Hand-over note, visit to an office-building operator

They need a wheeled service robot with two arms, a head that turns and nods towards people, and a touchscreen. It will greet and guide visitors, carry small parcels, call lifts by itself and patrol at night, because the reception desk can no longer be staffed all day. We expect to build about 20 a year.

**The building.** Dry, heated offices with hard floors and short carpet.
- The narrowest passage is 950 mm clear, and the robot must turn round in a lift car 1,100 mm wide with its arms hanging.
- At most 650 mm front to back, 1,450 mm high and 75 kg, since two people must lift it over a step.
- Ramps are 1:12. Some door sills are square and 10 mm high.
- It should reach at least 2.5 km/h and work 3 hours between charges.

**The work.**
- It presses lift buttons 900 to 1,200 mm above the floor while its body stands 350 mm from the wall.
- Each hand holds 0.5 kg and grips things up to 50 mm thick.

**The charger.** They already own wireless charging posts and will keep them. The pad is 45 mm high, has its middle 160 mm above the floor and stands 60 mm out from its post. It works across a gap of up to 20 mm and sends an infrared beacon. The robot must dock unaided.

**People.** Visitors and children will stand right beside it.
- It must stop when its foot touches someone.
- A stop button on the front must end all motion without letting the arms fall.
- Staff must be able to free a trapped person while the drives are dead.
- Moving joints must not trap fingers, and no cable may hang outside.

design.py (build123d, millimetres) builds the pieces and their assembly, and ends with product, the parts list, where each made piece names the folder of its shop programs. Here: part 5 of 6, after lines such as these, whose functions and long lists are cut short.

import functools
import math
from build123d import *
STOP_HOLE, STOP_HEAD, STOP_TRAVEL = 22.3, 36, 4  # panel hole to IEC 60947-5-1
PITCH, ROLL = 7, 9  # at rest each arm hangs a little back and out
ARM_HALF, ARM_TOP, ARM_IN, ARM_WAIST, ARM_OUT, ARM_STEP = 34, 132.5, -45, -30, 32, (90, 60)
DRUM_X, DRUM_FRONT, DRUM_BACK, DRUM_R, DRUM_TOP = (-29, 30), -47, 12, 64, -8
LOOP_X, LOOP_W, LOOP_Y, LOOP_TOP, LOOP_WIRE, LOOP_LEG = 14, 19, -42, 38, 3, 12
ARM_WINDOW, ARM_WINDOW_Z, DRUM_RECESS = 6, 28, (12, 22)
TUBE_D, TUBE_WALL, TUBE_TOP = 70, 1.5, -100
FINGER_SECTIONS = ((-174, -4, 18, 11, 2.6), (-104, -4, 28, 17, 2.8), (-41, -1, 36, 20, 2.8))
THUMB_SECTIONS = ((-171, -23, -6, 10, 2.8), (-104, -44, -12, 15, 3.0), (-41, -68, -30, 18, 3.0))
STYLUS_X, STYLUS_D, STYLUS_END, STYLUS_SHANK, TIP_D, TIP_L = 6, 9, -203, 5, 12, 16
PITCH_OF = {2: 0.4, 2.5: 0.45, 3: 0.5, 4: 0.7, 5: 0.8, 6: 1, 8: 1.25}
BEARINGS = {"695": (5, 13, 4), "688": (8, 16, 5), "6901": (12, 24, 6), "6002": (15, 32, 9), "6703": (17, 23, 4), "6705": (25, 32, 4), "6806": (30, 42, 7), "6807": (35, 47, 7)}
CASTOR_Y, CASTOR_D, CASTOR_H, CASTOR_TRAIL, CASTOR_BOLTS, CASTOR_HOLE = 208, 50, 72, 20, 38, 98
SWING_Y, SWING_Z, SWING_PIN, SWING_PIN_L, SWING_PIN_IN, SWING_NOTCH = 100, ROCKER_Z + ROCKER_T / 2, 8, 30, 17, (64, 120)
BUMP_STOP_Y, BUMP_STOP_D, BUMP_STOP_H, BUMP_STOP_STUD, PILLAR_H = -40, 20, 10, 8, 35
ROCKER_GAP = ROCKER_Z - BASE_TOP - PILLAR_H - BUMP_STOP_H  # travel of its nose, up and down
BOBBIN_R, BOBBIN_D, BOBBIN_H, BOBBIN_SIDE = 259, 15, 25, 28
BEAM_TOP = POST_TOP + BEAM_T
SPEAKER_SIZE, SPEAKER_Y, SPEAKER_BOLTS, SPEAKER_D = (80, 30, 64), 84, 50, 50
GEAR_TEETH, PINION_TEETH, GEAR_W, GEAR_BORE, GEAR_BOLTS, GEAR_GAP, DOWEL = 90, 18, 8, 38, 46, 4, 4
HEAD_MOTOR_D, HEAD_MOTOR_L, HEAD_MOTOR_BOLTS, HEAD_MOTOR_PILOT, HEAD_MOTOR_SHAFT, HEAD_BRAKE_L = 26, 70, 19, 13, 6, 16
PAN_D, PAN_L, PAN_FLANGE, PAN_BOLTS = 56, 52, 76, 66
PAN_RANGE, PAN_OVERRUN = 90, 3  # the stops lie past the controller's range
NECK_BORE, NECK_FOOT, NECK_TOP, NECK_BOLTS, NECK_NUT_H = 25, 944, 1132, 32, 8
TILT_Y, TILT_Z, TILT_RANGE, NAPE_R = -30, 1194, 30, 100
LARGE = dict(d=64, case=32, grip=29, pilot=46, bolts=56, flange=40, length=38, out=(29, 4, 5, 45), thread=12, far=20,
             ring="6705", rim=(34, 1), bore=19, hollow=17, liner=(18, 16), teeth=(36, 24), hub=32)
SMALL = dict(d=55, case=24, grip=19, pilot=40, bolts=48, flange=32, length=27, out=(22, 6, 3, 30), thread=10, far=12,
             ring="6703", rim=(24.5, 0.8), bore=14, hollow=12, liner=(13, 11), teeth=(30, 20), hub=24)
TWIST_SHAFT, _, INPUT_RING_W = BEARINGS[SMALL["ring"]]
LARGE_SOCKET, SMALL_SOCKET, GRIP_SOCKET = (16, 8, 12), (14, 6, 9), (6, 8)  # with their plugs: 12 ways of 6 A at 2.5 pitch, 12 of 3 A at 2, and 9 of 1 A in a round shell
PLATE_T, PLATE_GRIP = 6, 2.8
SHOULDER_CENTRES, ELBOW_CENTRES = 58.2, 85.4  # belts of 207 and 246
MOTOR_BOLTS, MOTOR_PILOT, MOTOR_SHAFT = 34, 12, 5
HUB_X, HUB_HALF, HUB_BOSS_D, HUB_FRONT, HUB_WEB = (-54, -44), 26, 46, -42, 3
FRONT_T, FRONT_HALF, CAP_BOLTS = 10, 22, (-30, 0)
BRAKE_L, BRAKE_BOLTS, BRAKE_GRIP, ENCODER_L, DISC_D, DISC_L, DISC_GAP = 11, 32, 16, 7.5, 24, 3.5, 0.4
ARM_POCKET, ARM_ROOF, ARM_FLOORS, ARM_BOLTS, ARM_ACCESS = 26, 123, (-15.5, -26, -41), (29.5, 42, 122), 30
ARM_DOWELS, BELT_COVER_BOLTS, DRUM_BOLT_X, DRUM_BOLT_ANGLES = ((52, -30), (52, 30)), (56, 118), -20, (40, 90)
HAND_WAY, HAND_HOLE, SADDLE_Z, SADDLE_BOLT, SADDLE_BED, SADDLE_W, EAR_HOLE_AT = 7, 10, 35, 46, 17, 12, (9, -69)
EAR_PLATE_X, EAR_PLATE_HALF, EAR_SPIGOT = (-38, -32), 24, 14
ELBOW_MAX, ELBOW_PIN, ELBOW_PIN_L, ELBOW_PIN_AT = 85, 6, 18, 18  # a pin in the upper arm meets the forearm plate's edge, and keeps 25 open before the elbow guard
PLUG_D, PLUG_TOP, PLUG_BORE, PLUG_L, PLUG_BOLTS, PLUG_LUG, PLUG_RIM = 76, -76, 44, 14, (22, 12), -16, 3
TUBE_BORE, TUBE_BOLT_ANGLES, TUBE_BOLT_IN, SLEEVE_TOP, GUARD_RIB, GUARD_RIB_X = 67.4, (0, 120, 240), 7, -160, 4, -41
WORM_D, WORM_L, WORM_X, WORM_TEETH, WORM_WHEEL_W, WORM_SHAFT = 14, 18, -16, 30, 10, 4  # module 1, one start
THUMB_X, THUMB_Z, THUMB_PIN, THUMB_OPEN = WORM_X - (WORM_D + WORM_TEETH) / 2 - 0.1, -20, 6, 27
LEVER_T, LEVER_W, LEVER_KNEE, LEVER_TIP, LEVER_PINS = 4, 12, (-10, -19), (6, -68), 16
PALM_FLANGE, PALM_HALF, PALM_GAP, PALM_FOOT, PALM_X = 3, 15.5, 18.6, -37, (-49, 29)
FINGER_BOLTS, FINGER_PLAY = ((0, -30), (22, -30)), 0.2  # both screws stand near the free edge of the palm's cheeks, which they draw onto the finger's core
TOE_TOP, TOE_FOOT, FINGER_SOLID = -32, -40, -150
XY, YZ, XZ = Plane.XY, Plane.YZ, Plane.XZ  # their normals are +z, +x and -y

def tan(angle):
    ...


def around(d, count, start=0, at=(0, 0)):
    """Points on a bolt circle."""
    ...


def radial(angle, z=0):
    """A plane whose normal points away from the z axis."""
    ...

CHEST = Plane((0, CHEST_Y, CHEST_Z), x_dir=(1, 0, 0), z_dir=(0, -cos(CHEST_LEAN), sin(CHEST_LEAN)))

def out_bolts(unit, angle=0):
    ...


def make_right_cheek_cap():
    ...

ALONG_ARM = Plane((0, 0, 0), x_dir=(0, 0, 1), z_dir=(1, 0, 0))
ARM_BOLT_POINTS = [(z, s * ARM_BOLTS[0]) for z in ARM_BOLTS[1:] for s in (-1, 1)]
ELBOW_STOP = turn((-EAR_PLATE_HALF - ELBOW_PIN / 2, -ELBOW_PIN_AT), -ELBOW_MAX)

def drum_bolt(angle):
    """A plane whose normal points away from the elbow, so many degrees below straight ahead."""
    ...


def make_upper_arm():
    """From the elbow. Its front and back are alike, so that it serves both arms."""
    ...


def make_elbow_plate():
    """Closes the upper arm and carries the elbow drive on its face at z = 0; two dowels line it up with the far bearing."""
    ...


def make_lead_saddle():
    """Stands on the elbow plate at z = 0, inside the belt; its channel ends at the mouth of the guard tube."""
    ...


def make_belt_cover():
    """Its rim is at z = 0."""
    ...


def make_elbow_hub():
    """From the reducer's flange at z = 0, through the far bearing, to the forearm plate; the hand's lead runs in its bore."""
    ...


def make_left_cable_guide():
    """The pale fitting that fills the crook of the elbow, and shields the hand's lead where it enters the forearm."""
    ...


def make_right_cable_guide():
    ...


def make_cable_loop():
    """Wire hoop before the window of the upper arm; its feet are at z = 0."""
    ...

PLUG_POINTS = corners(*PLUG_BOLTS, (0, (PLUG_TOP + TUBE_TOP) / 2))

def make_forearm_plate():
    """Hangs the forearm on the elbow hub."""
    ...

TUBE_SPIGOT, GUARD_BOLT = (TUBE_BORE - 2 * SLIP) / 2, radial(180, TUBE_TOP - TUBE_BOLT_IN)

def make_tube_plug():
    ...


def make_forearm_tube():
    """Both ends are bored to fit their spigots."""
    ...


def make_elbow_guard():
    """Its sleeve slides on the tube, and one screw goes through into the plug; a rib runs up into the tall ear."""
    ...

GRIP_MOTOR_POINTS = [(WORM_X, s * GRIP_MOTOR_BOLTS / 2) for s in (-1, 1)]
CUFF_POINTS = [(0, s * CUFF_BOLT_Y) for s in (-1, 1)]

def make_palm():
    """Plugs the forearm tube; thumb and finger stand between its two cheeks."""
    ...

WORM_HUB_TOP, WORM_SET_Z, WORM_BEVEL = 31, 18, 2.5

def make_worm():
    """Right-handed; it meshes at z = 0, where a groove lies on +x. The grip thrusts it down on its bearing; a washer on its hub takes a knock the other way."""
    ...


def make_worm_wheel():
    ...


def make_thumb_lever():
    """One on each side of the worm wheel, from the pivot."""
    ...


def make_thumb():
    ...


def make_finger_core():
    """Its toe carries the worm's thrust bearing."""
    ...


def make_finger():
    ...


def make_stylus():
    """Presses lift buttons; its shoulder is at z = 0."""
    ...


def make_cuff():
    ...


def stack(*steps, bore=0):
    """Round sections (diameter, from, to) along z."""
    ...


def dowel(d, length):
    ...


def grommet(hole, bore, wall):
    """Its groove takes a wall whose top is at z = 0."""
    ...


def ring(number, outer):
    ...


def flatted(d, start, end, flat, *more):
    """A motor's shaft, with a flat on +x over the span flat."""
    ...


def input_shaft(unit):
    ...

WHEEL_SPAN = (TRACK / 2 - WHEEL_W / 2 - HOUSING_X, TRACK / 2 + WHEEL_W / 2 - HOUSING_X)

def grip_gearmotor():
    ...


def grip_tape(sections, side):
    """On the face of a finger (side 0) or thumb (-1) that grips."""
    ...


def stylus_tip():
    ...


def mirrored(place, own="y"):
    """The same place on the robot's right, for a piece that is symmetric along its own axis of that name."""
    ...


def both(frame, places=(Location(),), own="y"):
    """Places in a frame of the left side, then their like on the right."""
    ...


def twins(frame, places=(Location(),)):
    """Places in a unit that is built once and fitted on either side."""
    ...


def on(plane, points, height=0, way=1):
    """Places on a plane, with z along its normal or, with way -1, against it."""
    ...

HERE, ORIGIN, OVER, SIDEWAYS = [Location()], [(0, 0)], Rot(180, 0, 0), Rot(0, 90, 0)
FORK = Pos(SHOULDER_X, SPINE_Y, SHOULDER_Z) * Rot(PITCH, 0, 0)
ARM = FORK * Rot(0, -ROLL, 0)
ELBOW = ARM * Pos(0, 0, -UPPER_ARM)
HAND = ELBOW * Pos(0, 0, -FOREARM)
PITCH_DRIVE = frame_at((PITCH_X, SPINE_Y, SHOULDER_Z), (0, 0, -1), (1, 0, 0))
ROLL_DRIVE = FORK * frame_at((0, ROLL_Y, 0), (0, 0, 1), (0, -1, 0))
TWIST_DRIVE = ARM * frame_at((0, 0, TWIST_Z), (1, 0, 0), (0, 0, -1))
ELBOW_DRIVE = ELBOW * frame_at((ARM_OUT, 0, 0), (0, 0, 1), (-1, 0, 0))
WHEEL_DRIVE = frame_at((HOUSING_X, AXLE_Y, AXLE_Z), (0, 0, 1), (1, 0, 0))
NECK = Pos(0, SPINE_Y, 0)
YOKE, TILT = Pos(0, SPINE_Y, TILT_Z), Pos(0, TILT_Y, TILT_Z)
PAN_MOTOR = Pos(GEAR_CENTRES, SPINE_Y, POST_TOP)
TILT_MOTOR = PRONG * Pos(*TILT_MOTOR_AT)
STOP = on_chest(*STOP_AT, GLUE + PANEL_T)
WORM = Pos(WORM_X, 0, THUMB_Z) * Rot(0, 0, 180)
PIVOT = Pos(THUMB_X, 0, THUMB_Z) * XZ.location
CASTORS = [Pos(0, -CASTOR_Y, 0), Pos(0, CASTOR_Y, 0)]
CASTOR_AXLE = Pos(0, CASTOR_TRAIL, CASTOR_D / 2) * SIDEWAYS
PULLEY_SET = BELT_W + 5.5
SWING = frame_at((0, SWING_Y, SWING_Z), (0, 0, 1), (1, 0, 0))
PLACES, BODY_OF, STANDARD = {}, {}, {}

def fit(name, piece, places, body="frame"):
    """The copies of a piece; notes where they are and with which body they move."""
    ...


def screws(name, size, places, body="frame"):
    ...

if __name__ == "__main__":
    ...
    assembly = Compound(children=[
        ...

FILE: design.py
        *fit("Right cheek cap", make_right_cheek_cap(), [mirrored(FORK)], "right fork"),  # Right cheek cap
        *screws("Cap screw", "ISO4762 M3x8", both(FORK, on(XY, [(x, HUB_FRONT - FRONT_T / 2) for x in CAP_BOLTS], -FRONT_HALF - 3, -1)), "fork"),  # Cap screw
        # Upper arms
        *fit("Upper arm", make_upper_arm(), both(ELBOW), "upper arm"),  # Upper arm
        *screws("Upper arm screw", "ISO4762 M3x16", both(ELBOW, on(XY, out_bolts(SMALL), ARM_ROOF, -1)), "upper arm"),  # Upper arm screw
        *fit("Elbow stop pin", dowel(ELBOW_PIN, ELBOW_PIN_L), both(ELBOW, on(YZ, [ELBOW_STOP], EAR_PLATE_X[0] + 0.5)), "upper arm"),  # Elbow stop pin
        *fit("Elbow plate", make_elbow_plate(), both(ELBOW_DRIVE), "upper arm"),  # Elbow plate
        *fit("Elbow plate dowel", dowel(DOWEL, 12), both(ELBOW_DRIVE, on(XY, ARM_DOWELS, 0.5 - PLATE_T)), "upper arm"),  # Elbow plate dowel
        *screws("Elbow plate screw", "ISO4762 M3x8", both(ELBOW_DRIVE, on(XY, ARM_BOLT_POINTS, -PLATE_GRIP, -1)), "upper arm"),  # Elbow plate screw
        *screws("Arm plug", "ISO7380 M6x8", both(ELBOW, [p for s in (1, -1) for p in on(XZ, [(LOOP_X, ARM_WINDOW_Z)], s * ARM_HALF, s)]), "upper arm"),  # Arm plug
        *fit("Lead saddle", make_lead_saddle(), both(ELBOW, on(ALONG_ARM, ORIGIN, ARM_OUT + PLATE_T)), "upper arm"),  # Lead saddle
        *screws("Saddle screw", "ISO4762 M3x8", both(ELBOW, on(ALONG_ARM, [(SADDLE_BOLT, 0)], ARM_OUT + PLATE_T + 3)), "upper arm"),  # Saddle screw
        *fit("Belt cover", make_belt_cover(), both(ELBOW, on(ALONG_ARM, ORIGIN, ARM_OUT + PLATE_T)), "upper arm"),  # Belt cover
        *screws("Belt cover screw", "ISO4762 M3x8", both(ELBOW, on(ALONG_ARM, [(x, 0) for x in BELT_COVER_BOLTS], ARM_OUT + PLATE_T + 3)), "upper arm"),  # Belt cover screw
        *fit("Elbow bearing outer", ring("6806", True), both(ELBOW, on(YZ, ORIGIN, ARM_WAIST)), "upper arm"),  # Elbow bearing outer
        *fit("Elbow bearing inner", ring("6806", False), both(ELBOW, on(YZ, ORIGIN, ARM_WAIST)), "forearm"),  # Elbow bearing inner
        *fit("Left cable guide", make_left_cable_guide(), [ELBOW], "left upper arm"),  # Left cable guide
        *fit("Right cable guide", make_right_cable_guide(), [mirrored(ELBOW)], "right upper arm"),  # Right cable guide
        *screws("Guide screw", "ISO4762 M3x20", both(ELBOW, [p for a in DRUM_BOLT_ANGLES for p in on(drum_bolt(a), ORIGIN, ARM_HALF + 14)]), "upper arm"),  # Guide screw
        *fit("Cable loop", make_cable_loop(), both(ELBOW, [Pos(LOOP_X, LOOP_Y, DRUM_TOP - LOOP_LEG)]), "upper arm"),  # Cable loop
        # Forearms and hands
        *fit("Elbow hub", make_elbow_hub(), both(ELBOW_DRIVE, [Pos(0, 0, SMALL["length"])]), "forearm"),  # Elbow hub
        *fit("Forearm plate", make_forearm_plate(), both(ELBOW), "forearm"),  # Forearm plate
        *fit("Forearm bushing", grommet(HAND_HOLE, HAND_WAY, PLATE_T), twins(ELBOW, on(YZ, [EAR_HOLE_AT], EAR_PLATE_X[1])), "forearm"),  # Forearm bushing
        *screws("Elbow hub screw", "ISO4762 M3x50", both(ELBOW, on(YZ, out_bolts(SMALL, 90), EAR_PLATE_X[0], -1)), "forearm"),  # Elbow hub screw
        *fit("Tube plug", make_tube_plug(), both(ELBOW), "forearm"),  # Tube plug
        *screws("Plug screw", "ISO10642 M4x12", both(ELBOW, on(YZ, PLUG_POINTS, EAR_PLATE_X[0], -1)), "forearm"),  # Plug screw
        *fit("Forearm tube", make_forearm_tube(), both(ELBOW), "forearm"),  # Forearm tube
        *screws("Tube top screw", "ISO7380 M3x6", both(ELBOW, [p for a in TUBE_BOLT_ANGLES for p in on(radial(a, TUBE_TOP - TUBE_BOLT_IN), ORIGIN, TUBE_D / 2)]), "forearm"),  # Tube top screw
        *fit("Elbow guard", make_elbow_guard(), both(ELBOW), "forearm"),  # Elbow guard
        *screws("Guard screw", "ISO4762 M4x12", both(ELBOW, on(GUARD_BOLT, ORIGIN, TUBE_D / 2 + 4)), "forearm"),  # Guard screw
        *fit("Palm", make_palm(), twins(HAND), "forearm"),  # Palm
        *screws("Tube foot screw", "ISO7380 M3x6", twins(HAND, [p for a in TUBE_BOLT_ANGLES for p in on(radial(a, TUBE_BOLT_IN), ORIGIN, TUBE_D / 2)]), "forearm"),  # Tube foot screw
        *fit("Grip gearmotor", grip_gearmotor(), twins(HAND, [Pos(WORM_X, 0, PLUG_L)]), "forearm"),  # Grip gearmotor
        *fit("Grip encoder", stack((20, 68, 78)), twins(HAND, [Pos(WORM_X, 0, PLUG_L)]), "forearm"),  # Grip encoder
        *fit("Grip socket", stack((GRIP_SOCKET[0], 0, GRIP_SOCKET[1])), twins(HAND, [Pos(WORM_X, 0, PLUG_L + 78)]), "forearm"),  # Grip socket
        *fit("Grip gearmotor shaft", flatted(WORM_SHAFT, -22, 9.9, (-22, -8)), twins(HAND, [Pos(WORM_X, 0, PLUG_L) * Rot(0, 0, 180)]), "worm"),  # Grip gearmotor shaft
        *screws("Grip motor screw", "ISO4762 M3x8", twins(HAND, on(XY, GRIP_MOTOR_POINTS, PLUG_L + 3)), "forearm"),  # Grip motor screw
        *fit("Worm", make_worm(), twins(HAND, [WORM]), "worm"),  # Worm
        *screws("Worm set screw", "ISO4026 M3x4", twins(HAND, [WORM * p for p in on(YZ, [(0, WORM_SET_Z)], WORM_SHAFT / 2 + 3.5)]), "worm"),  # Worm set screw
        *fit("Worm washer", stack((9, 0, 0.8), bore=4.3), twins(HAND, [WORM * Pos(0, 0, WORM_HUB_TOP)]), "worm"),  # Worm washer
        *fit("Worm bearing outer", ring("695", True), twins(HAND, [Pos(WORM_X, 0, TOE_TOP - 4)]), "forearm"),  # Worm bearing outer
        *fit("Worm bearing inner", ring("695", False), twins(HAND, [Pos(WORM_X, 0, TOE_TOP - 4)]), "worm"),  # Worm bearing inner
        *fit("Worm wheel", make_worm_wheel(), twins(HAND, [PIVOT]), "thumb"),  # Worm wheel
        *fit("Thumb lever", make_thumb_lever(), twins(HAND, [PIVOT * Pos(0, 0, z) for z in (WORM_WHEEL_W / 2, -WORM_WHEEL_W / 2 - LEVER_T)]), "thumb"),  # Thumb lever
        *fit("Lever pin", dowel(3, 18), twins(HAND, on(Plane(PIVOT), around(LEVER_PINS, 2, 90), -9)), "thumb"),  # Lever pin
        *fit("Thumb", make_thumb(), twins(HAND), "thumb"),  # Thumb
        *fit("Thumb pin", dowel(THUMB_PIN, 30), twins(HAND, [PIVOT * Pos(0, 0, -15)]), "forearm"),  # Thumb pin
        *fit("Finger core", make_finger_core(), twins(HAND), "forearm"),  # Finger core
        *screws("Finger screw", "ISO4762 M4x30", twins(HAND, on(XZ, FINGER_BOLTS, PALM_HALF)), "forearm"),  # Finger screw
        *fit("Finger", make_finger(), twins(HAND), "forearm"),  # Finger
        *fit("Finger tape", grip_tape(FINGER_SECTIONS, 0), twins(HAND), "forearm"),  # Finger tape
        *fit("Thumb tape", grip_tape(THUMB_SECTIONS, -1), twins(HAND), "thumb"),  # Thumb tape
        *fit("Stylus", make_stylus(), twins(HAND, [Pos(STYLUS_X, 0, FINGER_SECTIONS[0][0])]), "forearm"),  # Stylus
        *fit("Stylus tip", stylus_tip(), twins(HAND, [Pos(STYLUS_X, 0, STYLUS_END)]), "forearm"),  # Stylus tip
        *fit("Cuff", make_cuff(), twins(HAND), "forearm"),  # Cuff
        *screws("Cuff screw", "ISO4762 M3x8", twins(HAND, on(XY, CUFF_POINTS, -PALM_FLANGE - 3, -1)), "forearm"),  # Cuff screw
    ])

    # ------------------------------------------------------------ Pieces
    SIDES, ARM_AXES = ("left", "right"), ("Pitch", "Roll", "Twist", "Elbow")
    REAR_CHEEKS = ("Rear cheek", "Right rear cheek")
    ALU, SHEET_ALU, NYLON, WHITE, BLACK = "aluminium 6061-T6", "aluminium 5052-H32", "PA12", "white paint", "#111113 plastic"

    def made(material, finish, *names, folder=None):
        return {n: {"folder": folder or n.lower().replace(" ", "_"), "material": material, "finish": finish} for n in names}

    def bought(what, parts):
        """parts: name, or name and more words, of each part of the unit."""
        return {name: {"bought": what, **words} for name, words in parts.items()}

    def look(finish, grams, **more):
        return {"finish": finish, "grams": grams, **more}

    def threads(points, d, start, end, male=False, pitch=None):
        return [{"male": male, "d": d, "pitch": pitch or PITCH_OF[d], "from": [x, y, start], "to": [x, y, end]} for x, y in points]

    def set_thread(r0, r1):
        return [{"male": False, "d": 3, "pitch": PITCH_OF[3], "from": [r1, 0, PULLEY_SET], "to": [r0, 0, PULLEY_SET]}]

    def strain_wave(axis, unit, size, torque, grams):
        return bought(f"strain wave reducer size {size}, 100:1, {torque} N m, crossed-roller output bearing, hollow input shaft with its far ball bearing", {
            f"{axis} reducer": look("steel", grams[0]),
            f"{axis} reducer flange": look("steel", grams[1], threads=threads(out_bolts(unit), unit["out"][2], unit["length"], unit["length"] - unit["thread"])),
            f"{axis} wave generator": look("steel", grams[2]), f"{axis} far bearing": look("steel", 4)})

    def belt_stage(axis, unit, length, grams):
        (large, small), shaft = unit["teeth"], input_shaft(unit)
        return {**bought(f"timing pulley HTD 3M, {large} teeth, bore {shaft}", {f"{axis} large pulley": look("aluminium", grams[0], threads=set_thread(shaft / 2, unit["hub"] / 2))}),
                **bought(f"timing pulley HTD 3M, {small} teeth, bore 5", {f"{axis} small pulley": look("aluminium", grams[1], threads=set_thread(MOTOR_SHAFT / 2, 7))}),
                **bought(f"timing belt HTD {length}-3M-6", {f"{axis} belt": look("black rubber", 4, material="rubber CR")})}

    def bearing(name, number):
        """The larger ones have the wider play, C3."""
        return bought(f"ball bearing {number}-2RS C3" if BEARINGS[number][1] > 30 else f"BEARING {number}", {f"{name} outer": {"finish": "steel"}, f"{name} inner": {"finish": "steel"}})

    MOTOR_THREADS = threads(around(MOTOR_BOLTS, 4), 3, 0, 6)
    pieces = {
        **made(ALU, "aluminium", "Wheel block", "Shoulder beam", "Beam end", "Pan housing", "Neck", "Yoke base", "Motor prong", "Idle prong", "Head side", "Deck fitting", "Hub",
               "Rear cheek", "Right rear cheek", "Front cheek", "Twist housing", "Elbow hub", "Forearm plate", "Tube plug", "Palm", "Thumb lever", "Finger core", "Stylus", "Bearing sleeve",
               "Rocker", "Pivot block", "Neck spacer", "Pitch guard tube", "Twist guard tube", "Elbow guard tube"),
        **made(ALU, "#141416 anodised", "Shoulder block", "Trunnion", "Upper arm", "Elbow plate", "Camera bar"),
        **made(ALU, WHITE, "Forearm tube"),
        **made("aluminium 6063-T6", "aluminium", "Post"),
        **made(SHEET_ALU, "aluminium", "Lower shelf", "Upper shelf", "Drive rack"),
        **made("mild steel S235", "zinc steel", "Base plate", "Castor bridge", "Battery tray", "Battery strap", "Upright", "Bumper bracket"),
        **made("steel C45", "steel", "Tilt pin"),
        **made("steel C45", "blackened steel", "Axle", "Axle spacer", "Worm"),
        **made("steel C45", "blackened steel", "Pan pinion", "Tilt pinion", folder="head_pinion"),
        **made("acetal (POM)", "white plastic", "Pan gear", "Tilt gear", folder="head_gear"),
        **made("phosphor bronze", "bronze", "Worm wheel"),
        **made("stainless spring steel 301", "stainless steel", "Cable loop"),
        **made("ABS", WHITE, "Front shell", "Rear shell", "Bumper"),
        **made("ABS", BLACK, "Band"),
        **made("acrylic", BLACK, "Chest panel"),
        **made("PC", BLACK, "Visor"),  # smoked: dark from outside, clear for the cameras
        **made(NYLON, WHITE, "Hatch", "Sensor strip", "Head front", "Head back", "Crown", "Left hood", "Right hood", "Left hood lid", "Right hood lid", "Left cheek cap", "Right cheek cap",
               "Elbow guard", "Cuff", "Finger", "Thumb"),
        **made(NYLON, "black paint", "Bezel", "Belt cover"),
        **made(NYLON, "white plastic", "Bumper lug", "Front rib", "Front top rib", "Rear top rib", "Lower rear rib", "Upper rear rib", "Hatch frame", "Left lap", "Right lap", "Lead saddle"),
        **made(NYLON, "white plastic", "Neck tie post", "Arm tie post", folder="tie_post"),
        **made(NYLON, "#e6e2c8 plastic", "Left cable guide", "Right cable guide", "Face insert"),
        **made("FR4", "green plastic", "Power board", "Sensor board", "Vision board"),
        **made("FR4", "green plastic", "Wheel servo board", "Servo board", folder="servo_board"),
        **{name: {"bought": size} for name, size in STANDARD.items()},  # machine screws and set screws go in with medium threadlocker
        **bought("ISO7040 M5", {"Castor nut": {}}), **bought("ISO10511 M3", {"Switch nut": {}}),
        **bought("ISO7089 M3", {"Pan gear washer": {}, "Tilt gear washer": {}}), **bought("NYLON M4", {"Worm washer": {}}),
        **bought("ISO2338 4x12", {"Pan gear dowel": {}, "Tilt gear dowel": {}, "Elbow plate dowel": {}}), **bought("ISO2338 4x16", {"Hub dowel": {}}), **bought("ISO2338 8x30", {"Rocker pin": {}}),
        **bearing("Wheel bearing", "6002"), **bearing("Neck bearing", "6807"), **bearing("Tilt bearing", "688"),
        **bearing("Roll bearing", "6901"), **bearing("Elbow bearing", "6806"), **bearing("Worm bearing", "695"),
        **bought("flanged ball bearing F6705-2RS C3, 25 x 32 x 4", {f"{axis} input bearing {part}": look("steel", 4) for axis in ARM_AXES[:2] for part in ("outer", "inner")}),
        **bought("flanged ball bearing F6703-2RS C3, 17 x 23 x 4", {f"{axis} input bearing {part}": look("steel", 2) for axis in ARM_AXES[2:] for part in ("outer", "inner")}),
        **bought("flanged plain bush 8 x 10 x 12, sintered bronze", {"Pivot bush": look("bronze", 3)}),
        **bought("rubber buffer 20 x 10 with M5 stud", {n: look("black rubber", 9, material="rubber NR", threads=threads(ORIGIN, 5, 0, -BUMP_STOP_STUD, True)) for n in ("Bump stop", "Droop stop")}),
        **bought("hexagon spacer M5 x 35, male and female", {"Stop pillar": look("zinc steel", 15, threads=threads(ORIGIN, 5, 0, -BUMP_STOP_STUD, True) + threads(ORIGIN, 5, PILLAR_H, PILLAR_H - BUMP_STOP_STUD - 2))}),
        **bought("spacer sleeve 10 x 5.3 x 30", {"Castor spacer": look("zinc steel", 13)}),
        **bought("nylon glide 20 x 22 with M5 stud", {"Skid": look(BLACK, 10, threads=threads(ORIGIN, 5, 0, 8, True))}),
        **bought("brushless motor 24 V 60 W 3000 rpm, geared 28:1, 4.3 N m, keyed shaft, with spring-applied brake and encoder", {
            "Wheel gearhead": look("steel", 520), "Wheel motor": look("blackened steel", 390), "Wheel brake": look("steel", 130), "Wheel encoder": look(BLACK, 25), "Wheel gearhead shaft": look("steel", 30)}),
        **bought("drive wheel 150 x 36, polyurethane on aluminium, bore 15 with keyway", {"Wheel hub": look("aluminium", 420), "Tyre": look("dark grey rubber", 220, material="TPU")}),
        **bought("parallel key DIN 6885 A 5x5x25", {"Axle key": look("steel", 5)}),
        **bought("washer ISO 7094 6.6 x 22 x 2", {"Wheel washer": look("zinc steel", 7)}),
        **{n: words for end in ("Front", "Rear") for n, words in bought("swivel castor 50 mm, plate 50 x 50, 60 kg", {
            f"{end} castor plate": look("zinc steel", 110), f"{end} castor fork": look("zinc steel", 80), f"{end} castor wheel": look("dark grey rubber", 60)}).items()},
        **bought("NiMH battery pack 24 V 25 Ah with thermistor, thermal cut-out and 40 A fuse", {"Battery": look("#27405e plastic", 12500)}),
        **bought("self-adhesive foam tape, 6 thick", {"Strap pad": look("black rubber", 4, material="foam")}),
        **bought("inductive charging receiver 31 V 4 A, gap to 20 mm, potted coil with NiMH charge controller and thermistor input", {"Charging coil": look(BLACK, 1000)}),
        **bought("microswitch V3 with spring leaf of 45, changeover, 30 V 1 A", {"Bumper switch": look(BLACK, 8)}),
        **bought("ultrasonic sensor 40 kHz 5 V, 16 mm", {"Sonar": look("dark grey plastic", 4)}),
        **bought("infrared receiver for the charger's beacon, 5 V", {n: look("#2b2b2e plastic", 3) for n in ("Beacon receiver", "Dock receiver")}),
        **bought("INSERT M4x8", {"Lug insert": {}}), **bought("INSERT M3x6", {"Hatch insert": {}, "Hood insert": {}}),
        **bought("rubber mount 15 x 25, 40 Shore A, M4 male and female", {"Bumper mount": look("black rubber", 10, threads=threads(ORIGIN, 4, 0, 6) + threads(ORIGIN, 4, BOBBIN_H, BOBBIN_H + 8, True))}),
        **bought("slot nut 8, M5", {n: look("zinc steel", 6, threads=threads(ORIGIN, 5, -0.6, -6.4)) for n in ("Lower slot nut", "Upper slot nut", "Rack slot nut", "Beam slot nut")}),
        **bought("STANDOFF M3x8", {"Lower standoff": {}, "Upper standoff": {}, "Rack standoff": {}}),
        **bought("CLINCH M4", {"Tray clinch nut": {}, "Lower clinch nut": {}, "Upper clinch nut": {}}),
        **bought("rubber grommet, bore 30, for a hole of 34", {n: look("black rubber", 3, material="rubber EPDM") for n in ("Lower bushing", "Upper bushing")}),
        **bought("rubber grommet, bore 19, for a hole of 22", {"Yoke bushing": look("black rubber", 2, material="rubber EPDM")}),
        **bought("rubber grommet, bore 7, for a hole of 10", {"Forearm bushing": look("black rubber", 1, material="rubber EPDM")}),
        **bought("fan 60 x 15, 12 V 1.5 W, with finger guards", {"Fan": look(BLACK, 45, material="PBT-GF30")}),
        **bought("embedded computer 12 V 40 W with wireless LAN, CAN and three USB 2.0 host controllers", {"Computer": look("dark grey paint", 1700)}),
        **bought("boxed speaker 8 ohm 3 W", {"Speaker": look(BLACK, 180, threads=threads([(s * SPEAKER_BOLTS / 2, 0) for s in (-1, 1)], 4, 0, -9))}),
        **bought("touchscreen 10.4 inch TFT, 12 V 8 W", {"Touchscreen": look("#7d88ab plastic", 850)}),

        **bought("emergency stop button 22 mm, two normally closed contacts, 30 V 2 A, latching", {
            "Stop switch": look(BLACK, 25, threads=threads(ORIGIN, 22, 0, -14, True, 1)), "Stop button": look("#e01212 plastic", 10)}),
        **bought("panel nut M22 x 1", {"Stop nut": look(BLACK, 2, threads=threads(ORIGIN, 22, 0, -5, pitch=1))}),
        **bought("keypad of two push switches, power (latching, two poles) and reset, 30 V 1 A", {"Start keys": look("#050505 plastic", 15)}),
        **bought("keypad of four sunk push switches, momentary, 30 V 3 A", {"Release keys": look(BLACK, 40)}),
        **bought("electret microphone 9.7 x 5", {n: look("aluminium", 1) for n in ("Deck microphone", "Ear microphone", "Crown microphone")}),
        **bought("CMOS board camera 5 V, 640 x 480, USB 2.0, trigger input, with M12 lens", {"Head camera": look(BLACK, 14), "Strip camera": look(BLACK, 14)}),
        **bought("infrared proximity sensor 18 mm, 5 V", {"Proximity sensor": look(BLACK, 15)}),
        **bought("self-locking bearing nut M35 x 1.5", {"Neck nut": look("steel", 50, threads=threads(ORIGIN, 35, -NECK_NUT_H, 0, pitch=1.5))}),
        **bought("ISO2338 3x18", {"Lever pin": {}}), **bought("ISO2338 6x30", {"Thumb pin": {}}),
        **bought("self-adhesive rubber grip tape, 0.8 thick", {n: look("white rubber", 1, material="silicone") for n in ("Finger tape", "Thumb tape")}),
        **bought("rubber end cap, bore 9", {"Stylus tip": look("black rubber", 1, material="rubber NBR")}),
        **{n: words for axis, more in (("Pan", "flying lead, power-off brake and "), ("Tilt", "power-off brake and ")) for n, words in bought(f"brushless motor 24 V 10 W, geared 21:1, 0.5 N m, with {more}battery-free multi-turn absolute encoder", {
            f"{axis} gearmotor": look("steel", 180, threads=threads(around(HEAD_MOTOR_BOLTS, 4, 45), 3, 0, -6)), f"{axis} encoder": look(BLACK, 12), f"{axis} gearmotor shaft": look("steel", 8),
            f"{axis} brake": look("steel", 35), f"{axis} socket": look(BLACK, 1)}).items() if n in PLACES},
        **bought("ISO2338 6x40", {"Pan stop pin": {}, "Pan end pin": {}}), **bought("rubber sleeve 10 x 6 x 10", {"Pan buffer": look("black rubber", 1, material="rubber NBR")}),
        **bought("ISO2338 6x18", {"Elbow stop pin": {}}), **bought("ISO2338 5x28", {"Tilt stop pin": {}}), **bought("rubber sleeve 9 x 5 x 10", {"Tilt buffer": look("black rubber", 1, material="rubber NBR")}),
        **strain_wave("Pitch", LARGE, 17, 16, (350, 185, 45)), **strain_wave("Roll", LARGE, 17, 16, (350, 185, 45)),
        **strain_wave("Twist", SMALL, 14, 7.8, (230, 95, 45)), **strain_wave("Elbow", SMALL, 14, 7.8, (230, 95, 45)),
        **belt_stage("Pitch", LARGE, 207, (18, 12)), **belt_stage("Roll", LARGE, 207, (18, 12)), **belt_stage("Elbow", SMALL, 246, (16, 9)),
        **{n: words for axis in ("Pitch", "Roll") for n, words in bought("flat brushless motor 24 V 40 W, 0.15 N m, with power-off brake and battery-free multi-turn absolute encoder", {
            f"{axis} motor": look("blackened steel", 100, threads=MOTOR_THREADS), f"{axis} brake": look("steel", 60), f"{axis} encoder": look(BLACK, 10), f"{axis} rotor": look("steel", 40),
            f"{axis} socket": look(BLACK, 3)}).items()},
        **bought("brushless motor 24 V 20 W, 0.075 N m, with power-off brake and battery-free multi-turn absolute encoder", {
            "Elbow motor": look("blackened steel", 120, threads=MOTOR_THREADS), "Elbow brake": look("steel", 45), "Elbow encoder": look(BLACK, 12), "Elbow rotor": look("steel", 35), "Elbow socket": look(BLACK, 1)}),
        **bought("frameless brushless motor 38 x 12, 24 V 20 W, 0.11 N m", {"Twist stator": look("copper", 55), "Twist rotor": look("steel", 24)}),
        **bought("hollow-shaft power-off brake 38 x 11, 24 V 5 W, 0.15 N m", {"Twist brake": look("steel", 55), "Twist brake disc": look("steel", 9)}),
        **bought("battery-free multi-turn absolute ring encoder 38 mm, 5 V", {"Twist encoder": look(BLACK, 10)}),
        **bought("keyed panel socket with latching plug, 12 ways of 3 A, on a flat tail 10 x 0.5", {"Twist socket": look(BLACK, 2)}),
        **bought("magnet ring 24 x 17 for a ring encoder", {"Twist encoder disc": look("steel", 6, threads=[
            {"male": False, "d": 2, "pitch": PITCH_OF[2], "from": [DISC_D / 2, 0, 0], "to": [TWIST_SHAFT / 2, 0, 0]}])}),
        **bought("brushless motor 24 V 5 W, geared 62:1, 0.25 N m, with encoder", {"Grip gearmotor": look("steel", 125), "Grip encoder": look(BLACK, 8), "Grip gearmotor shaft": look("steel", 3), "Grip socket": look(BLACK, 1)}),
    }
    for name in ("Hatch screw", "Guide screw", "Arm plug"):
        pieces[name]["finish"] = "zinc steel"
    pieces["Neck"]["threads"] = threads(ORIGIN, 35, NECK_FOOT, BEAM_TOP - PAN_L, True, 1.5)

    # ------------------------------------------------------------ Copies, bodies and joins
    def numbers(name, side=None, sides=2):
        count = len(PLACES[name])
        return range(count) if side is None else range(side * count // sides, (side + 1) * count // sides)

    def copies(name, side=None):
        return [f"{name}-{k + 1}" for k in numbers(name, side)]

    def one(name, side):
        return copies(name, side)[0]

    def handed(name, side):
        return f"{SIDES[side].capitalize()} {name}"

    PAIRED = {"wheel", "fork", "block", "upper arm", "forearm", "worm", "thumb", *(f"{axis} {part}" for axis in ("pitch", "roll", "twist", "elbow") for part in ("input", "rotor"))}
    bodies = {"frame": []}
    for name, body in BODY_OF.items():
        for side in (0, 1) if body in PAIRED else (None,):
            bodies.setdefault(body if side is None else f"{SIDES[side]} {body}", []).extend(copies(name, side))

    def joined(how, name, *others):
        """Each copy of the piece to its share of each other piece."""
        mine = copies(name)
        return [[mine[k * len(mine) // count], theirs[k * len(theirs) // count], how] for theirs in map(copies, others) for count in [max(len(mine), len(theirs))] for k in range(count)]

    joins = [
        *joined("press", "Axle", "Wheel bearing inner"), *joined("press", "Rocker", "Rocker pin"), *joined("press", "Pivot block", "Pivot bush"),
        *joined("press", "Battery tray", "Tray clinch nut"), *joined("glue", "Battery strap", "Strap pad"),
        *joined("glue", "Band", "Sonar", "Beacon receiver", "Dock receiver"), *joined("glue", "Bumper lug", "Bumper"), *joined("press", "Bumper lug", "Lug insert"),
        *joined("press", "Lower shelf", "Lower standoff", "Lower clinch nut"), *joined("press", "Upper shelf", "Upper standoff", "Upper clinch nut"), *joined("press", "Drive rack", "Rack standoff"),
        *joined("glue", "Front shell", "Chest panel", "Bezel", "Deck fitting", "Front rib", "Front top rib", "Hatch frame", "Left lap", "Right lap"),
        *joined("glue", "Chest panel", "Start keys"), *joined("glue", "Deck fitting", "Deck microphone"), *joined("press", "Hatch frame", "Hatch insert"),
        *joined("glue", "Sensor strip", "Hatch", "Strip camera", "Proximity sensor"), *joined("glue", "Rear shell", "Lower rear rib", "Upper rear rib", "Rear top rib", "Release keys"),
        *joined("press", "Pan housing", "Neck bearing outer"), *joined("press", "Neck", "Pan gear dowel"), ["Head side-1", "Tilt gear dowel-1", "press"],
        ["Tilt pin-1", "Motor prong-1", "press"], ["Tilt pin-2", "Idle prong-1", "press"], *joined("press", "Head side", "Tilt bearing outer"),
        *joined("press", "Shoulder beam", "Pan end pin"), *joined("press", "Neck", "Pan stop pin"), *joined("glue", "Pan stop pin", "Pan buffer"),
        ["Head side-2", "Tilt stop pin-1", "press"], *joined("glue", "Tilt stop pin", "Tilt buffer"),
        *joined("glue", "Head front", "Visor", "Ear microphone"), *joined("glue", "Visor", "Face insert"), *joined("glue", "Crown", "Head back", "Crown microphone"),
        *joined("press", "Hub", "Hub dowel"), *[[handed("hood-1", side), insert, "press"] for side in (0, 1) for insert in copies("Hood insert", side)],
        *joined("press", "Trunnion", "Roll bearing inner"),
        *joined("press", "Upper arm", "Elbow plate dowel", "Elbow stop pin"),
        *(join for axis in ARM_AXES for join in joined("press", f"{axis} wave generator", f"{axis} input bearing inner")),
        *(join for axis in ("Pitch", "Twist", "Elbow") for join in joined("glue", f"{axis} reducer flange", f"{axis} guard tube")),
        *joined("glue", "Twist housing", "Twist stator"), *joined("glue", "Twist wave generator", "Twist rotor"),
        *joined("press", "Elbow hub", "Elbow bearing inner"),
        *[[one("Cable loop", side), handed("cable guide-1", side), "glue"] for side in (0, 1)],
        *joined("press", "Worm", "Worm bearing inner"), *joined("press", "Palm", "Thumb pin"),
        *joined("press", "Worm wheel", "Lever pin"), *[[pin, lever, "press"] for side in (0, 1) for pin in copies("Lever pin", side) for lever in copies("Thumb lever", side)],
        *joined("glue", "Thumb", "Thumb lever", "Thumb tape"), *joined("glue", "Finger", "Finger core", "Stylus", "Finger tape"), *joined("glue", "Stylus", "Stylus tip")]

    # ------------------------------------------------------------ Axes and drives
    def point(frame, at=(0, 0, 0), side=0):
        x, y, z = (frame * Pos(*at)).position
        return [-x if side else x, y, z]

    def heading(frame, way, side=0):
        return [b - a for a, b in zip(point(frame, side=side), point(frame, way, side))]

    def hinge(name, base, moves, frame, way=(0, 0, 1), span=None, side=None, at=(0, 0, 0)):
        own = lambda word: word if side is None or word in ("frame", "rocker") else f"{SIDES[side]} {word}"
        axis = [-v if side else v for v in heading(frame, way, side)]
        return {"name": own(name), "type": "hinge", "on": own(base), "moves": own(moves), "at": point(frame, at, side), "axis": axis, **({"range": span} if span else {})}

    joints = [hinge("pan", "frame", "neck", NECK, span=[-PAN_RANGE, PAN_RANGE], at=(0, 0, BEAM_TOP)), hinge("tilt", "neck", "head", TILT, (1, 0, 0), [-TILT_RANGE, TILT_RANGE]),
              hinge("pan pinion", "frame", "pan pinion", PAN_MOTOR), hinge("tilt pinion", "neck", "tilt pinion", TILT_MOTOR),
              {"name": "stop", "type": "slide", "on": "frame", "moves": "stop button", "at": point(STOP), "axis": heading(STOP, (0, 0, -1)), "range": [0, STOP_TRAVEL],
               "holds_by": ["Stop button-1", "Stop switch-1"]}]
    couples = [{"follows": f"{axis.lower()} pinion", "drive": axis.lower(), "ratio": -GEAR_TEETH / PINION_TEETH, "between": [f"{axis} pinion-1", f"{axis} gear-1"]} for axis in ("Pan", "Tilt")]
    drives = [{"joint": axis.lower(), "by": [f"{axis} gearmotor-1", f"{axis} gearmotor shaft-1"], "rated": 2, "peak": 4, "speed": 90, "brake": True} for axis in ("Pan", "Tilt")]
    # The body stands on the front castor and on the rocker's pins, and the rocker on the tyres and the rear castor: all four wheels bear on any floor, with no spring and nothing to set.
    # The tyres carry 269 N. The front castor lifts only at 55 N m, against 38 from a start at the rated torque and 18 on a 1:12 ramp. A 10 sill takes 3.7 degrees of the swing, a ramp's foot 3.2
    swing = round(math.degrees(math.atan2(ROCKER_GAP, SWING_Y - BUMP_STOP_Y + BUMP_STOP_D / 2)), 1)
    joints += [{**hinge("rocker", "frame", "rocker", SWING, span=[-swing, swing]), "holds_by": "load"}]  # on a level floor it stands still
    for end, base, place in zip(("front", "rear"), ("frame", "rocker"), CASTORS):
        joints += [hinge(f"{end} castor", base, f"{end} castor", place, at=(0, 0, CASTOR_H - 6)),
                   hinge(f"{end} castor wheel", f"{end} castor", f"{end} castor wheel", place * CASTOR_AXLE)]
    for side, hand in enumerate(SIDES):
        joints += [hinge("wheel", "rocker", "wheel", WHEEL_DRIVE, side=side, at=(0, 0, sum(WHEEL_SPAN) / 2))]
        drives += [{"joint": f"{hand} wheel", "by": [one("Wheel gearhead", side), one("Wheel gearhead shaft", side)], "rated": 4, "peak": 8, "speed": 636, "brake": True}]
        # Each range is all that its joint has. Where the arm would meet body or head, as in rolling inward while it hangs, the controller stops it sooner
        for axis, base, moves, frame, way, span, centres, rated, peak in (
                ("Pitch", "frame", "fork", PITCH_DRIVE, -1, [PITCH - 40, PITCH + 150], SHOULDER_CENTRES, 16, 37),
                ("Roll", "fork", "block", ROLL_DRIVE, 1, [-20 - ROLL, 120 - ROLL], SHOULDER_CENTRES, 16, 37),
                ("Twist", "block", "upper arm", TWIST_DRIVE, 1, [-90, 90], None, 7.8, 19),
                ("Elbow", "upper arm", "forearm", ELBOW_DRIVE, 1, [0, ELBOW_MAX], ELBOW_CENTRES, 7.8, 19)):
            name = axis.lower()
            joints += [hinge(name, base, moves, frame, (0, 0, way), span, side, (0, 0, 24)), hinge(f"{name} input", base, f"{name} input", frame, (0, 0, way), side=side)]
            couples += [{"follows": f"{hand} {name} input", "drive": f"{hand} {name}", "ratio": -100, "unit": True,
                         "between": [one(f"{axis} wave generator", side), one(f"{axis} reducer flange", side)]}]
            if centres:
                joints += [hinge(f"{name} rotor", base, f"{name} rotor", frame, (0, 0, way), side=side, at=(centres, 0, 0))]
                couples += [{"follows": f"{hand} {name} rotor", "drive": f"{hand} {name} input", "belt": one(f"{axis} belt", side),
                             "between": [one(f"{axis} small pulley", side), one(f"{axis} large pulley", side)]}]
            drives += [{"joint": f"{hand} {name}", "by": [one(f"{axis} {'motor' if centres else 'stator'}", side), one(f"{axis} rotor", side)],
                        "rated": rated, "peak": peak, "speed": 90, "brake": True}]
        joints += [hinge("thumb", "forearm", "thumb", HAND * PIVOT, (0, 0, -1), [0, THUMB_OPEN], side), hinge("worm", "forearm", "worm", HAND * WORM, side=side)]
        couples += [{"follows": f"{hand} worm", "drive": f"{hand} thumb", "ratio": -WORM_TEETH if side else WORM_TEETH, "between": [one("Worm", side), one("Worm wheel", side)]}]
        drives += [{"joint": f"{hand} thumb", "by": [one("Grip gearmotor", side), one("Grip gearmotor shaft", side)], "rated": 2.3, "peak": 4, "speed": THUMB_OPEN}]

    # ------------------------------------------------------------ Order of assembly
    UP, DOWN, AHEAD, BEHIND, OUT = (0, 0, 1), (0, 0, -1), (0, -1, 0), (0, 1, 0), (1, 0, 0)

    def put(*names, way=UP, frame=None, travel=60, side=None, sides=2, only=None):
        """Steps for a piece, or for the parts of a unit together. The way counts in the frame (of the left side), or else in each copy's own."""
        steps = {}
        for k in numbers(names[0], side, sides) if only is None else [numbers(names[0], side)[only]]:
            direction = heading(frame, way, side) if frame else heading(PLACES[names[0]][k], way)
            steps.setdefault(tuple(round(v, 5) for v in direction), []).extend(f"{n}-{k + 1}" for n in names)
        return [{"put": some, "from": list(direction), "travel": travel} for direction, some in steps.items()]

    def drive_in(*names, sunk_by=0, **which):
        return [step for name in names for step in put(name, travel=float(STANDARD[name].split("x")[-1]) + 2 + sunk_by, **which)]

    def group(name, way, travel, *steps):
        return [{"group": name, "steps": [s for some in steps for s in some]}, {"put": ["@" + name], "from": list(way), "travel": travel}]

    def rings(name):
        return f"{name} outer", f"{name} inner"

    def reducer(axis, side, *on_shaft):
        """The wave generator comes loose. It stands with its far end on the anvil while its input bearing is pressed on, and then slides into the greased reducer."""
        shaft = [put(f"{axis} wave generator", side=side), *on_shaft, put(*rings(f"{axis} input bearing"), way=DOWN, side=side)]
        return [*put(*(f"{axis} {part}" for part in ("reducer", "reducer flange", "far bearing")), side=side),
                *group(f"{SIDES[side]} {axis.lower()} input shaft", heading(PLACES[f"{axis} reducer"][side], DOWN), 40, *shaft)]

    def belt_drive(axis, side):
        motor = [f"{axis} {part}" for part in ("motor", "brake", "encoder", "rotor", "socket")]
        return [*group(f"{SIDES[side]} {axis.lower()} reducer", heading(PLACES[f"{axis} reducer"][side], UP), 60, reducer(axis, side)),
                *put(*motor, side=side),
                *drive_in(f"{axis} reducer screw", f"{axis} motor screw", side=side), *put(f"{axis} large pulley", side=side), *put(f"{axis} small pulley", side=side),
                *drive_in(f"{axis} input set screw", f"{axis} rotor set screw", side=side), {"put": [one(f"{axis} belt", side)], "in_place": "wound"}]

    def head_drive(axis, travel):
        motor = [f"{axis} {part}" for part in ("gearmotor", "brake", "encoder", "gearmotor shaft", "socket") if f"{axis} {part}" in PLACES]
        return [*put(*motor, way=DOWN, travel=travel), *drive_in(f"{axis} motor screw"), *put(f"{axis} pinion"), *drive_in(f"{axis} set screw")]

    def head_gear(axis, travel):
        return [*put(f"{axis} gear dowel", way=DOWN, travel=10), *put(f"{axis} gear", way=DOWN, travel=travel), *put(f"{axis} gear washer", travel=5), *drive_in(f"{axis} gear screw")]

    rocker = [*put("Rocker"), *put("Rocker pin", travel=20), *put("Bump stop", travel=12)]
    for side, hand in enumerate(SIDES):
        s = dict(side=side)
        rocker += group(f"{hand} wheel drive", DOWN, 80, put("Wheel block", **s),
                        group(f"{hand} axle", heading(WHEEL_DRIVE, DOWN, side), 100, put("Axle", **s), put(*rings("Wheel bearing"), only=0, travel=75, **s), put("Axle spacer", travel=65, **s),
                              put(*rings("Wheel bearing"), only=1, **s)), put("Bearing sleeve", way=DOWN, **s),
                        put("Wheel gearhead", "Wheel motor", "Wheel brake", "Wheel encoder", "Wheel gearhead shaft", way=DOWN, **s), drive_in("Gearhead screw", **s),
                        put("Axle key", way=OUT, **s), put("Wheel hub", "Tyre", **s), put("Wheel washer", **s), drive_in("Wheel screw", **s))
    castors = [put(*(f"{end} castor {part}" for part in ("plate", "fork", "wheel")), way=DOWN) for end in ("Front", "Rear")]
    order = [*put("Base plate"), *put("Stop pillar", travel=12), *put("Droop stop", travel=12),
             *group("front castor", UP, 100, put("Castor bridge"), castors[0], drive_in("Castor screw"), put("Castor nut", travel=12)),
             *group("rocker", UP, 160, rocker, drive_in("Wheel block screw"), put("Castor spacer", way=DOWN), castors[1], drive_in("Rear castor screw"),
                    *(group(f"{hand} pivot", heading(SWING, UP, side), 20, put("Pivot block", side=side), put("Pivot bush", way=DOWN, side=side)) for side, hand in enumerate(SIDES))),
             *drive_in("Pivot block screw")]
    brackets = [step for k in range(4) for s in [dict(side=k, sides=4)] for step in group(
        f"bumper bracket {k + 1}", DOWN, 30, put("Bumper bracket", **s), put("Bumper switch", **s), drive_in("Switch screw", **s), put("Switch nut", travel=10, **s))]
    order += [*drive_in("Bridge screw"), *group("tray", UP, 130, put("Battery tray"), put("Tray clinch nut", travel=5)), *drive_in("Tray screw"),
              *put("Battery", travel=80), *group("strap", UP, 180, put("Battery strap"), put("Strap pad", way=DOWN)), *drive_in("Strap screw"),
              *put("Upright", travel=250), *drive_in("Upright screw"), *put("Charging coil"), *drive_in("Coil screw"),
              *group("band", UP, 200, put("Band"), put("Sonar"), put("Beacon receiver"), put("Dock receiver")), *drive_in("Band screw"),
              *group("bumper", DOWN, 140, put("Bumper"), put("Bumper lug", way=DOWN, travel=90), put("Lug insert"), put("Bumper mount", way=DOWN), brackets, drive_in("Mount screw")), *drive_in("Bracket screw"), *put("Skid", way=DOWN, travel=12),
              *put("Post", travel=260), *drive_in("Post foot screw"), *put("Lower slot nut", way=OUT, travel=590),
              *group("lower shelf", UP, 630, put("Lower shelf"), put("Lower standoff", way=DOWN), put("Lower clinch nut", travel=5), put("Lower bushing"),
                     put("Power board"), put("Sensor board"), put("Wheel servo board"), put("Fan"),
                     drive_in("Lower board screw", "Fan screw")), *drive_in("Lower shelf screw"), *put("Upper slot nut", way=OUT, travel=410),
              *group("upper shelf", UP, 480, put("Upper shelf"), put("Upper standoff", way=DOWN), put("Upper clinch nut", travel=5), put("Upper bushing"),
                     put("Vision board"), put("Computer"), put("Speaker", way=DOWN), put("Arm tie post"),
                     drive_in("Upper board screw", "Computer screw", "Speaker screw", "Arm tie screw")), *drive_in("Upper shelf screw")]
    order += [*(step for k in range(4) for step in put("Rack slot nut", way=OUT, travel=330, only=k)),
              *group("rack", BEHIND, 60, put("Drive rack"), put("Rack standoff", way=DOWN), put("Servo board"), put("Neck tie post"),
                     drive_in("Rack board screw", "Neck tie screw")), *drive_in("Rack screw")]
    order += [step for k in (2, 3, 0, 1) for side in (0, 1) for step in put("Beam slot nut", way=OUT, travel=120, side=side, only=k)]
    order += [*group("beam", UP, 90, put("Shoulder beam"), put("Pan end pin", travel=12), put("Pan housing", way=DOWN), drive_in("Pan housing screw"), put(*rings("Neck bearing"), only=0), put("Neck spacer", way=DOWN),
                     put(*rings("Neck bearing"), way=DOWN, only=1), head_drive("Pan", 40),
                     group("neck", UP, 90, put("Neck"), put("Pan stop pin", travel=12), put("Pan buffer", travel=15), head_gear("Pan", 90)), put("Neck nut", way=DOWN)),
              *drive_in("Post top screw")]
    for side, hand in enumerate(SIDES):
        s = dict(side=side)
        along = lambda frame, way: heading(frame, way, side)
        order += [*group(f"{hand} pitch drive", along(Pos(), OUT), 50, put("Beam end", **s), belt_drive("Pitch", side), put("Pitch guard tube", way=DOWN, travel=70, **s)), *drive_in("Beam end screw", **s),
                  *group(f"{hand} hub", along(Pos(), OUT), 60, put("Hub", **s), put("Hub dowel", way=DOWN, travel=15, **s)), *drive_in("Hub screw", **s),
                  *group(f"{hand} roll drive", along(FORK, BEHIND), 80, put(REAR_CHEEKS[side]), belt_drive("Roll", side)), *drive_in("Rear cheek screw", **s),
                  *put("Shoulder block", way=AHEAD, frame=FORK, travel=120, **s), *drive_in("Block screw", **s),
                  *group(f"{hand} twist drive", along(ARM, DOWN), 80, reducer("Twist", side, put("Twist rotor", way=DOWN, **s)),
                         group(f"{hand} twist stator", along(ARM, UP), 50, put("Twist housing", **s), put("Twist stator", **s)),
                         put("Twist brake", "Twist brake disc", way=DOWN, **s), put("Twist encoder disc", way=DOWN, **s), drive_in("Twist set screw", **s),
                         put("Twist encoder", way=DOWN, **s), drive_in("Twist brake screw", **s), put("Twist guard tube", way=DOWN, travel=70, **s)),
                  *drive_in("Twist reducer screw", **s), *put("Twist socket", travel=80, **s), *drive_in("Twist socket screw", **s),
                  *group(f"{hand} trunnion", along(FORK, AHEAD), 60, put("Trunnion", **s), put(*rings("Roll bearing"), **s)), *drive_in("Trunnion screw", **s),
                  *put("Front cheek", **s), *drive_in("Front cheek screw", **s),
                  *group(f"{hand} hood", along(FORK, UP), 160, put(handed("hood", side)), put("Hood insert", travel=10, **s)),
                  {"put": [handed("hood lid-1", side)], "from": along(FORK, BEHIND), "travel": 70}, *drive_in("Lid screw", sunk_by=16, **s),
                  {"put": [handed("cheek cap-1", side)], "from": along(FORK, AHEAD), "travel": 50}, *drive_in("Cap screw", sunk_by=25, **s),
                  *group(f"{hand} upper arm", along(ELBOW, DOWN), 60, put("Upper arm", **s), put("Elbow plate dowel", way=DOWN, travel=15, **s), put("Elbow stop pin", way=DOWN, travel=15, **s)), *drive_in("Upper arm screw", **s),
                  *group(f"{hand} elbow drive", along(ELBOW, OUT), 70, put("Elbow plate", **s), belt_drive("Elbow", side), put("Elbow guard tube", way=DOWN, **s), put("Lead saddle", **s), drive_in("Saddle screw", **s)),
                  *drive_in("Elbow plate screw", "Arm plug", **s), *put("Belt cover", **s), *drive_in("Belt cover screw", sunk_by=20, **s),
                  *group(f"{hand} elbow hub", along(ELBOW, (-1, 0, 0)), 45, put("Elbow hub", **s), put(*rings("Elbow bearing"), travel=45, **s)),
                  *group(f"{hand} cable guide", along(ELBOW, (0, -1, -1)), 40, put(handed("cable guide", side)), put("Cable loop", **s)), *drive_in("Guide screw", **s),
                  *group(f"{hand} forearm top", along(ELBOW, (-1, 0, 0)), 10, put("Forearm plate", **s), put("Forearm bushing", travel=10, **s), put("Tube plug", way=OUT, **s), drive_in("Plug screw", **s)), *drive_in("Elbow hub screw", **s),
                  *put("Forearm tube", way=DOWN, travel=30, **s), *drive_in("Tube top screw", **s), *put("Elbow guard", way=DOWN, travel=420, **s), *drive_in("Guard screw", sunk_by=30, **s),
                  *group(f"{hand} hand", along(HAND, DOWN), 100, put("Palm", **s),
                         group(f"{hand} grip drive", along(HAND, UP), 60, put("Grip gearmotor", "Grip encoder", "Grip gearmotor shaft", "Grip socket", **s), put("Worm washer", way=DOWN, **s),
                               group(f"{hand} worm", along(HAND, DOWN), 60, put("Worm", **s), put(*rings("Worm bearing"), way=DOWN, **s)), drive_in("Worm set screw", **s)),
                         drive_in("Grip motor screw", **s),
                         group(f"{hand} finger", along(HAND, DOWN), 50, put("Finger core", **s), put("Finger", way=DOWN, travel=70, **s), put("Stylus", way=DOWN, **s),
                               put("Stylus tip", way=DOWN, **s), put("Finger tape", way=(-1, 0, 0), travel=10, **s)), drive_in("Finger screw", **s),
                         group(f"{hand} thumb", along(HAND, (-1, 0, 0)), 60, put("Worm wheel", **s), put("Lever pin", **s), put("Thumb lever", only=0, **s), put("Thumb lever", way=DOWN, only=1, **s),
                               put("Thumb", way=(Vector(LEVER_TIP[0] - LEVER_KNEE[0], 0, LEVER_TIP[1] - LEVER_KNEE[1])).normalized(), **s), put("Thumb tape", way=OUT, travel=10, **s)),
                         put("Thumb pin", **s)),
                  *drive_in("Tube foot screw", **s), *put("Cuff", way=DOWN, travel=240, **s), *drive_in("Cuff screw", **s)]
    order += [*group("front shell", AHEAD, 420, put("Front shell"), put("Chest panel", frame=CHEST.location), put("Bezel", frame=CHEST.location, way=DOWN), put("Touchscreen"), drive_in("Screen screw"),
                     put("Stop switch", "Stop button"), put("Stop nut", way=DOWN), put("Start keys"), group("deck fitting", CHEST.z_dir, 40, put("Deck fitting"), put("Deck microphone")),
                     group("hatch frame", BEHIND, 300, put("Hatch frame"), put("Hatch insert", travel=30)),
                     put("Front rib", way=BEHIND, travel=300), put("Front top rib", way=BEHIND, travel=120), put("Left lap", way=BEHIND), put("Right lap", way=AHEAD)), *drive_in("Front shell screw", "Front top screw"),
              *group("hatch", AHEAD, 90, put("Hatch"), put("Sensor strip", way=DOWN), put("Strip camera", way=DOWN), put("Proximity sensor", way=DOWN)), *drive_in("Hatch screw"),
              *put("Yoke base"), *drive_in("Yoke screw"), *put("Yoke bushing"), *put("Motor prong"), *drive_in("Prong screw", side=0), *head_drive("Tilt", 40),
              *put("Idle prong"), *drive_in("Prong screw", side=1), *put("Tilt pin"),
              *group("left head side", OUT, 40, put("Head side", side=0), put(*rings("Tilt bearing"), way=DOWN, side=0), head_gear("Tilt", 20)),
              *group("right head side", (-1, 0, 0), 40, put("Head side", side=1), put(*rings("Tilt bearing"), way=DOWN, side=1), put("Tilt stop pin", way=DOWN, travel=12), put("Tilt buffer", way=DOWN, travel=15)),
              *group("camera bar", AHEAD, 40, put("Camera bar"), put("Head camera", way=DOWN), drive_in("Camera screw")), *drive_in("Bar screw"),
              *group("face", AHEAD, 160, put("Head front"), put("Ear microphone"), group("visor", BEHIND, 160, put("Visor"), put("Face insert", way=BEHIND, travel=40))), *drive_in("Chin screw"),
              *put("Head back", way=BEHIND, travel=100), *drive_in("Head back screw"), *group("crown", UP, 30, put("Crown"), put("Crown microphone")),
              *group("rear shell", BEHIND, 400, put("Rear shell"), put("Lower rear rib", way=AHEAD, travel=260), put("Upper rear rib", way=AHEAD, travel=200), put("Rear top rib", way=AHEAD, travel=130),
                     put("Release keys")), *drive_in("Rear shell screw", "Rear top screw")]

    # ------------------------------------------------------------ Electrics
    # Rails: 24 V from the NiMH pack through a 30 A fuse and a shunt. The charging coil feeds it with up to 31 V, 4 A through a diode, and watches the pack's thermistor. The pack's minus is bonded to the base plate.
    #   24 V drive rail, 20 A, behind two relays in series: wheel bus 6 A, left and right arm buses 7 A each. Each bus has a 15 A fuse and two contacts a pole; CAN, brake rail and release line run in its cable.
    #   24 V brake rail, 2.5 A, fused, from between the two relays: once they are open, neither the pack nor a coasting motor can feed it.
    #   12 V, 5 A, stepped down on the power board: computer (which feeds the touchscreen) and two fans. 5 V, 3 A, likewise: sensor and vision boards, and the power board's controller.
    #   CAN is wired as a star, and ended once at its middle on the power board.
    # Battery: that controller reports the pack's voltage and current and the charger's voltage by CAN. At 20 V a comparator turns both converters off, and with them the relays.
    # Stop: each of the button's two closed contacts feeds one relay coil. Pressed, it cuts drive and brake rails, and the brakes of the wheels, of all eight arm axes and of pan and tilt close; the computer stays on.
    #   The relays hold themselves through the power key and the four bumper switches, and pull in again only on the reset key, which bridges the bumper while it is held.
    #   At each reset the controller sees that neither relay has welded, and fills the drive rail through 4.7 ohm before the second one closes. Over 33 V a resistor takes what the motors give back.
    #   The robot creeps at 0.07 m/s in reverse, and wherever sonars, proximity sensors or cameras find something within 0.5 m; these also guard the chest, which overhangs the ring.
    #   The bumper trips within 1.4 and has 8.6 of stroke left. From that speed, relays and brakes take 30 ms or 2.1, and braking at the rated torque takes 1.5, or 3.0 down a 1:12 ramp.
    #   A thumb's current is held to 1.4 N m, which is 10 N at the end of its pad.
    # Release: four keys in the back, fed straight from the pack, free the brakes of the wheels, of one arm or of the head while they are held, with the drives dead.
    #   The head's release line runs to its servo board in the left arm's bus cable.
    # Drives: seven two-axis servo boards, 7 A and 12 A peak a channel, each channel with two phase shunts, a brake switch and an encoder input; one hybrid cable to each motor. The last board of each bus leaves its second socket free.
    #   Lower shelf: wheels (3.1 A, 6.2 peak). Rack, top row: pitch and roll of each arm (2.1 A, 4.9 peak); middle row: twist and elbow (1.1 A, 2.7 peak); bottom row: pan and tilt, both thumbs (under 1.1 A).
    #   When the brake rail or a release key opens, the coils' current returns from ground through a diode on their servo board.
    #   The encoders of arms and head count their turns without power. Arm joints are zeroed on their pin holes, the head with its cameras, and a thumb by closing it.
    # Sensor board: four bumper switches, two sonars, beacon receiver, two dock receivers, two proximity sensors, deck microphone with its preamplifier, speaker.
    #   The bumper switches, on 24 V, and the speaker have XH plugs; the 5 V sensors and the microphone have PH plugs, which don't fit those sockets.
    # Vision board: six head cameras and two strip cameras on one trigger, three head microphones; three USB 2.0 links to the computer, each with 221 Mbit/s of pictures at most.
    # Motor cables: three phase cores, of 0.75 mm2 to a wheel (6 thick), 0.5 to pitch and roll (5.5) and 0.25 to twist, elbow and tilt (5), beside nine of 0.14 for brake and encoder; nine of 0.08 to a hand (3.5).
    #   Four pass the pitch guard tube (bore 16), two the twist's and one the elbow's (bore 11). They are threaded with their crimped contacts, which are then pushed into the keyed plugs;
    #   the hand's round plug and the cameras' pass as they are. A motor or hand comes off at its plug.
    # Arm looms: each of the four leads through a shoulder is made of single cores in a braided sleeve, so that its short run along a joint's axis takes that joint's twist.
    #   They are tied only at their post on the upper shelf. From there they hang free and unbundled, and slide in guard tubes and hub; their two wide bends give what the roll draws in.
    #   They are laid untwisted, with pitch, roll, twist and elbow at the middle of their ranges.
    #   The twist drive's plug lies on the roll axis and faces along it: the roll turns that lead about itself, and changes neither its length nor its bend.
    #   The looms' sleeves, their ties, and the slack that the other joints' ranges take aren't drawn
    TORSION_CABLE = "robot cable harness for torsion, unjacketed: single high-flex cores, ETFE on 0.05 strands, in a braided PTFE sleeve"

    def lead(d, *legs, finish="black rubber", bend=4, **words):
        """A cable along legs of (body, corner, radius); a corner without a radius is bent to one of so many diameters."""
        bodies_on, stations, radii = zip(*((body, Vector(*p), r) for leg in legs for body, p, r in leg))
        spans = [b - a for a, b in zip(stations, stations[1:])]
        ways = [s.normalized() for s in spans]
        wish = [0, *((r or bend * d) * tan(a.get_angle(b) / 2) for a, b, r in zip(ways, ways[1:], radii[1:])), 0]
        share = [min(1, (s.length - 0.5) / max(a + b, 0.1)) for s, a, b in zip(spans, wish, wish[1:])]
        through = [(bodies_on[0], stations[0], ways[0])]
        for k in range(1, len(spans)):
            back = max(wish[k] * min(share[k - 1:k + 1]), 0.2)
            through += [(bodies_on[k], stations[k] - ways[k - 1] * back, ways[k - 1]), (bodies_on[k], stations[k] + ways[k] * back, ways[k])]
        through += [(bodies_on[-1], stations[-1], ways[-1])]
        return {"d": d, "finish": finish, **words, "through": [[body, [round(v, 2) for v in p], [round(v, 4) for v in way]] for body, p, way in through]}

    def via(*points, body="frame", frame=Pos(), side=0, radius=None):
        return [(body, point(frame, p, side), radius) for p in points]
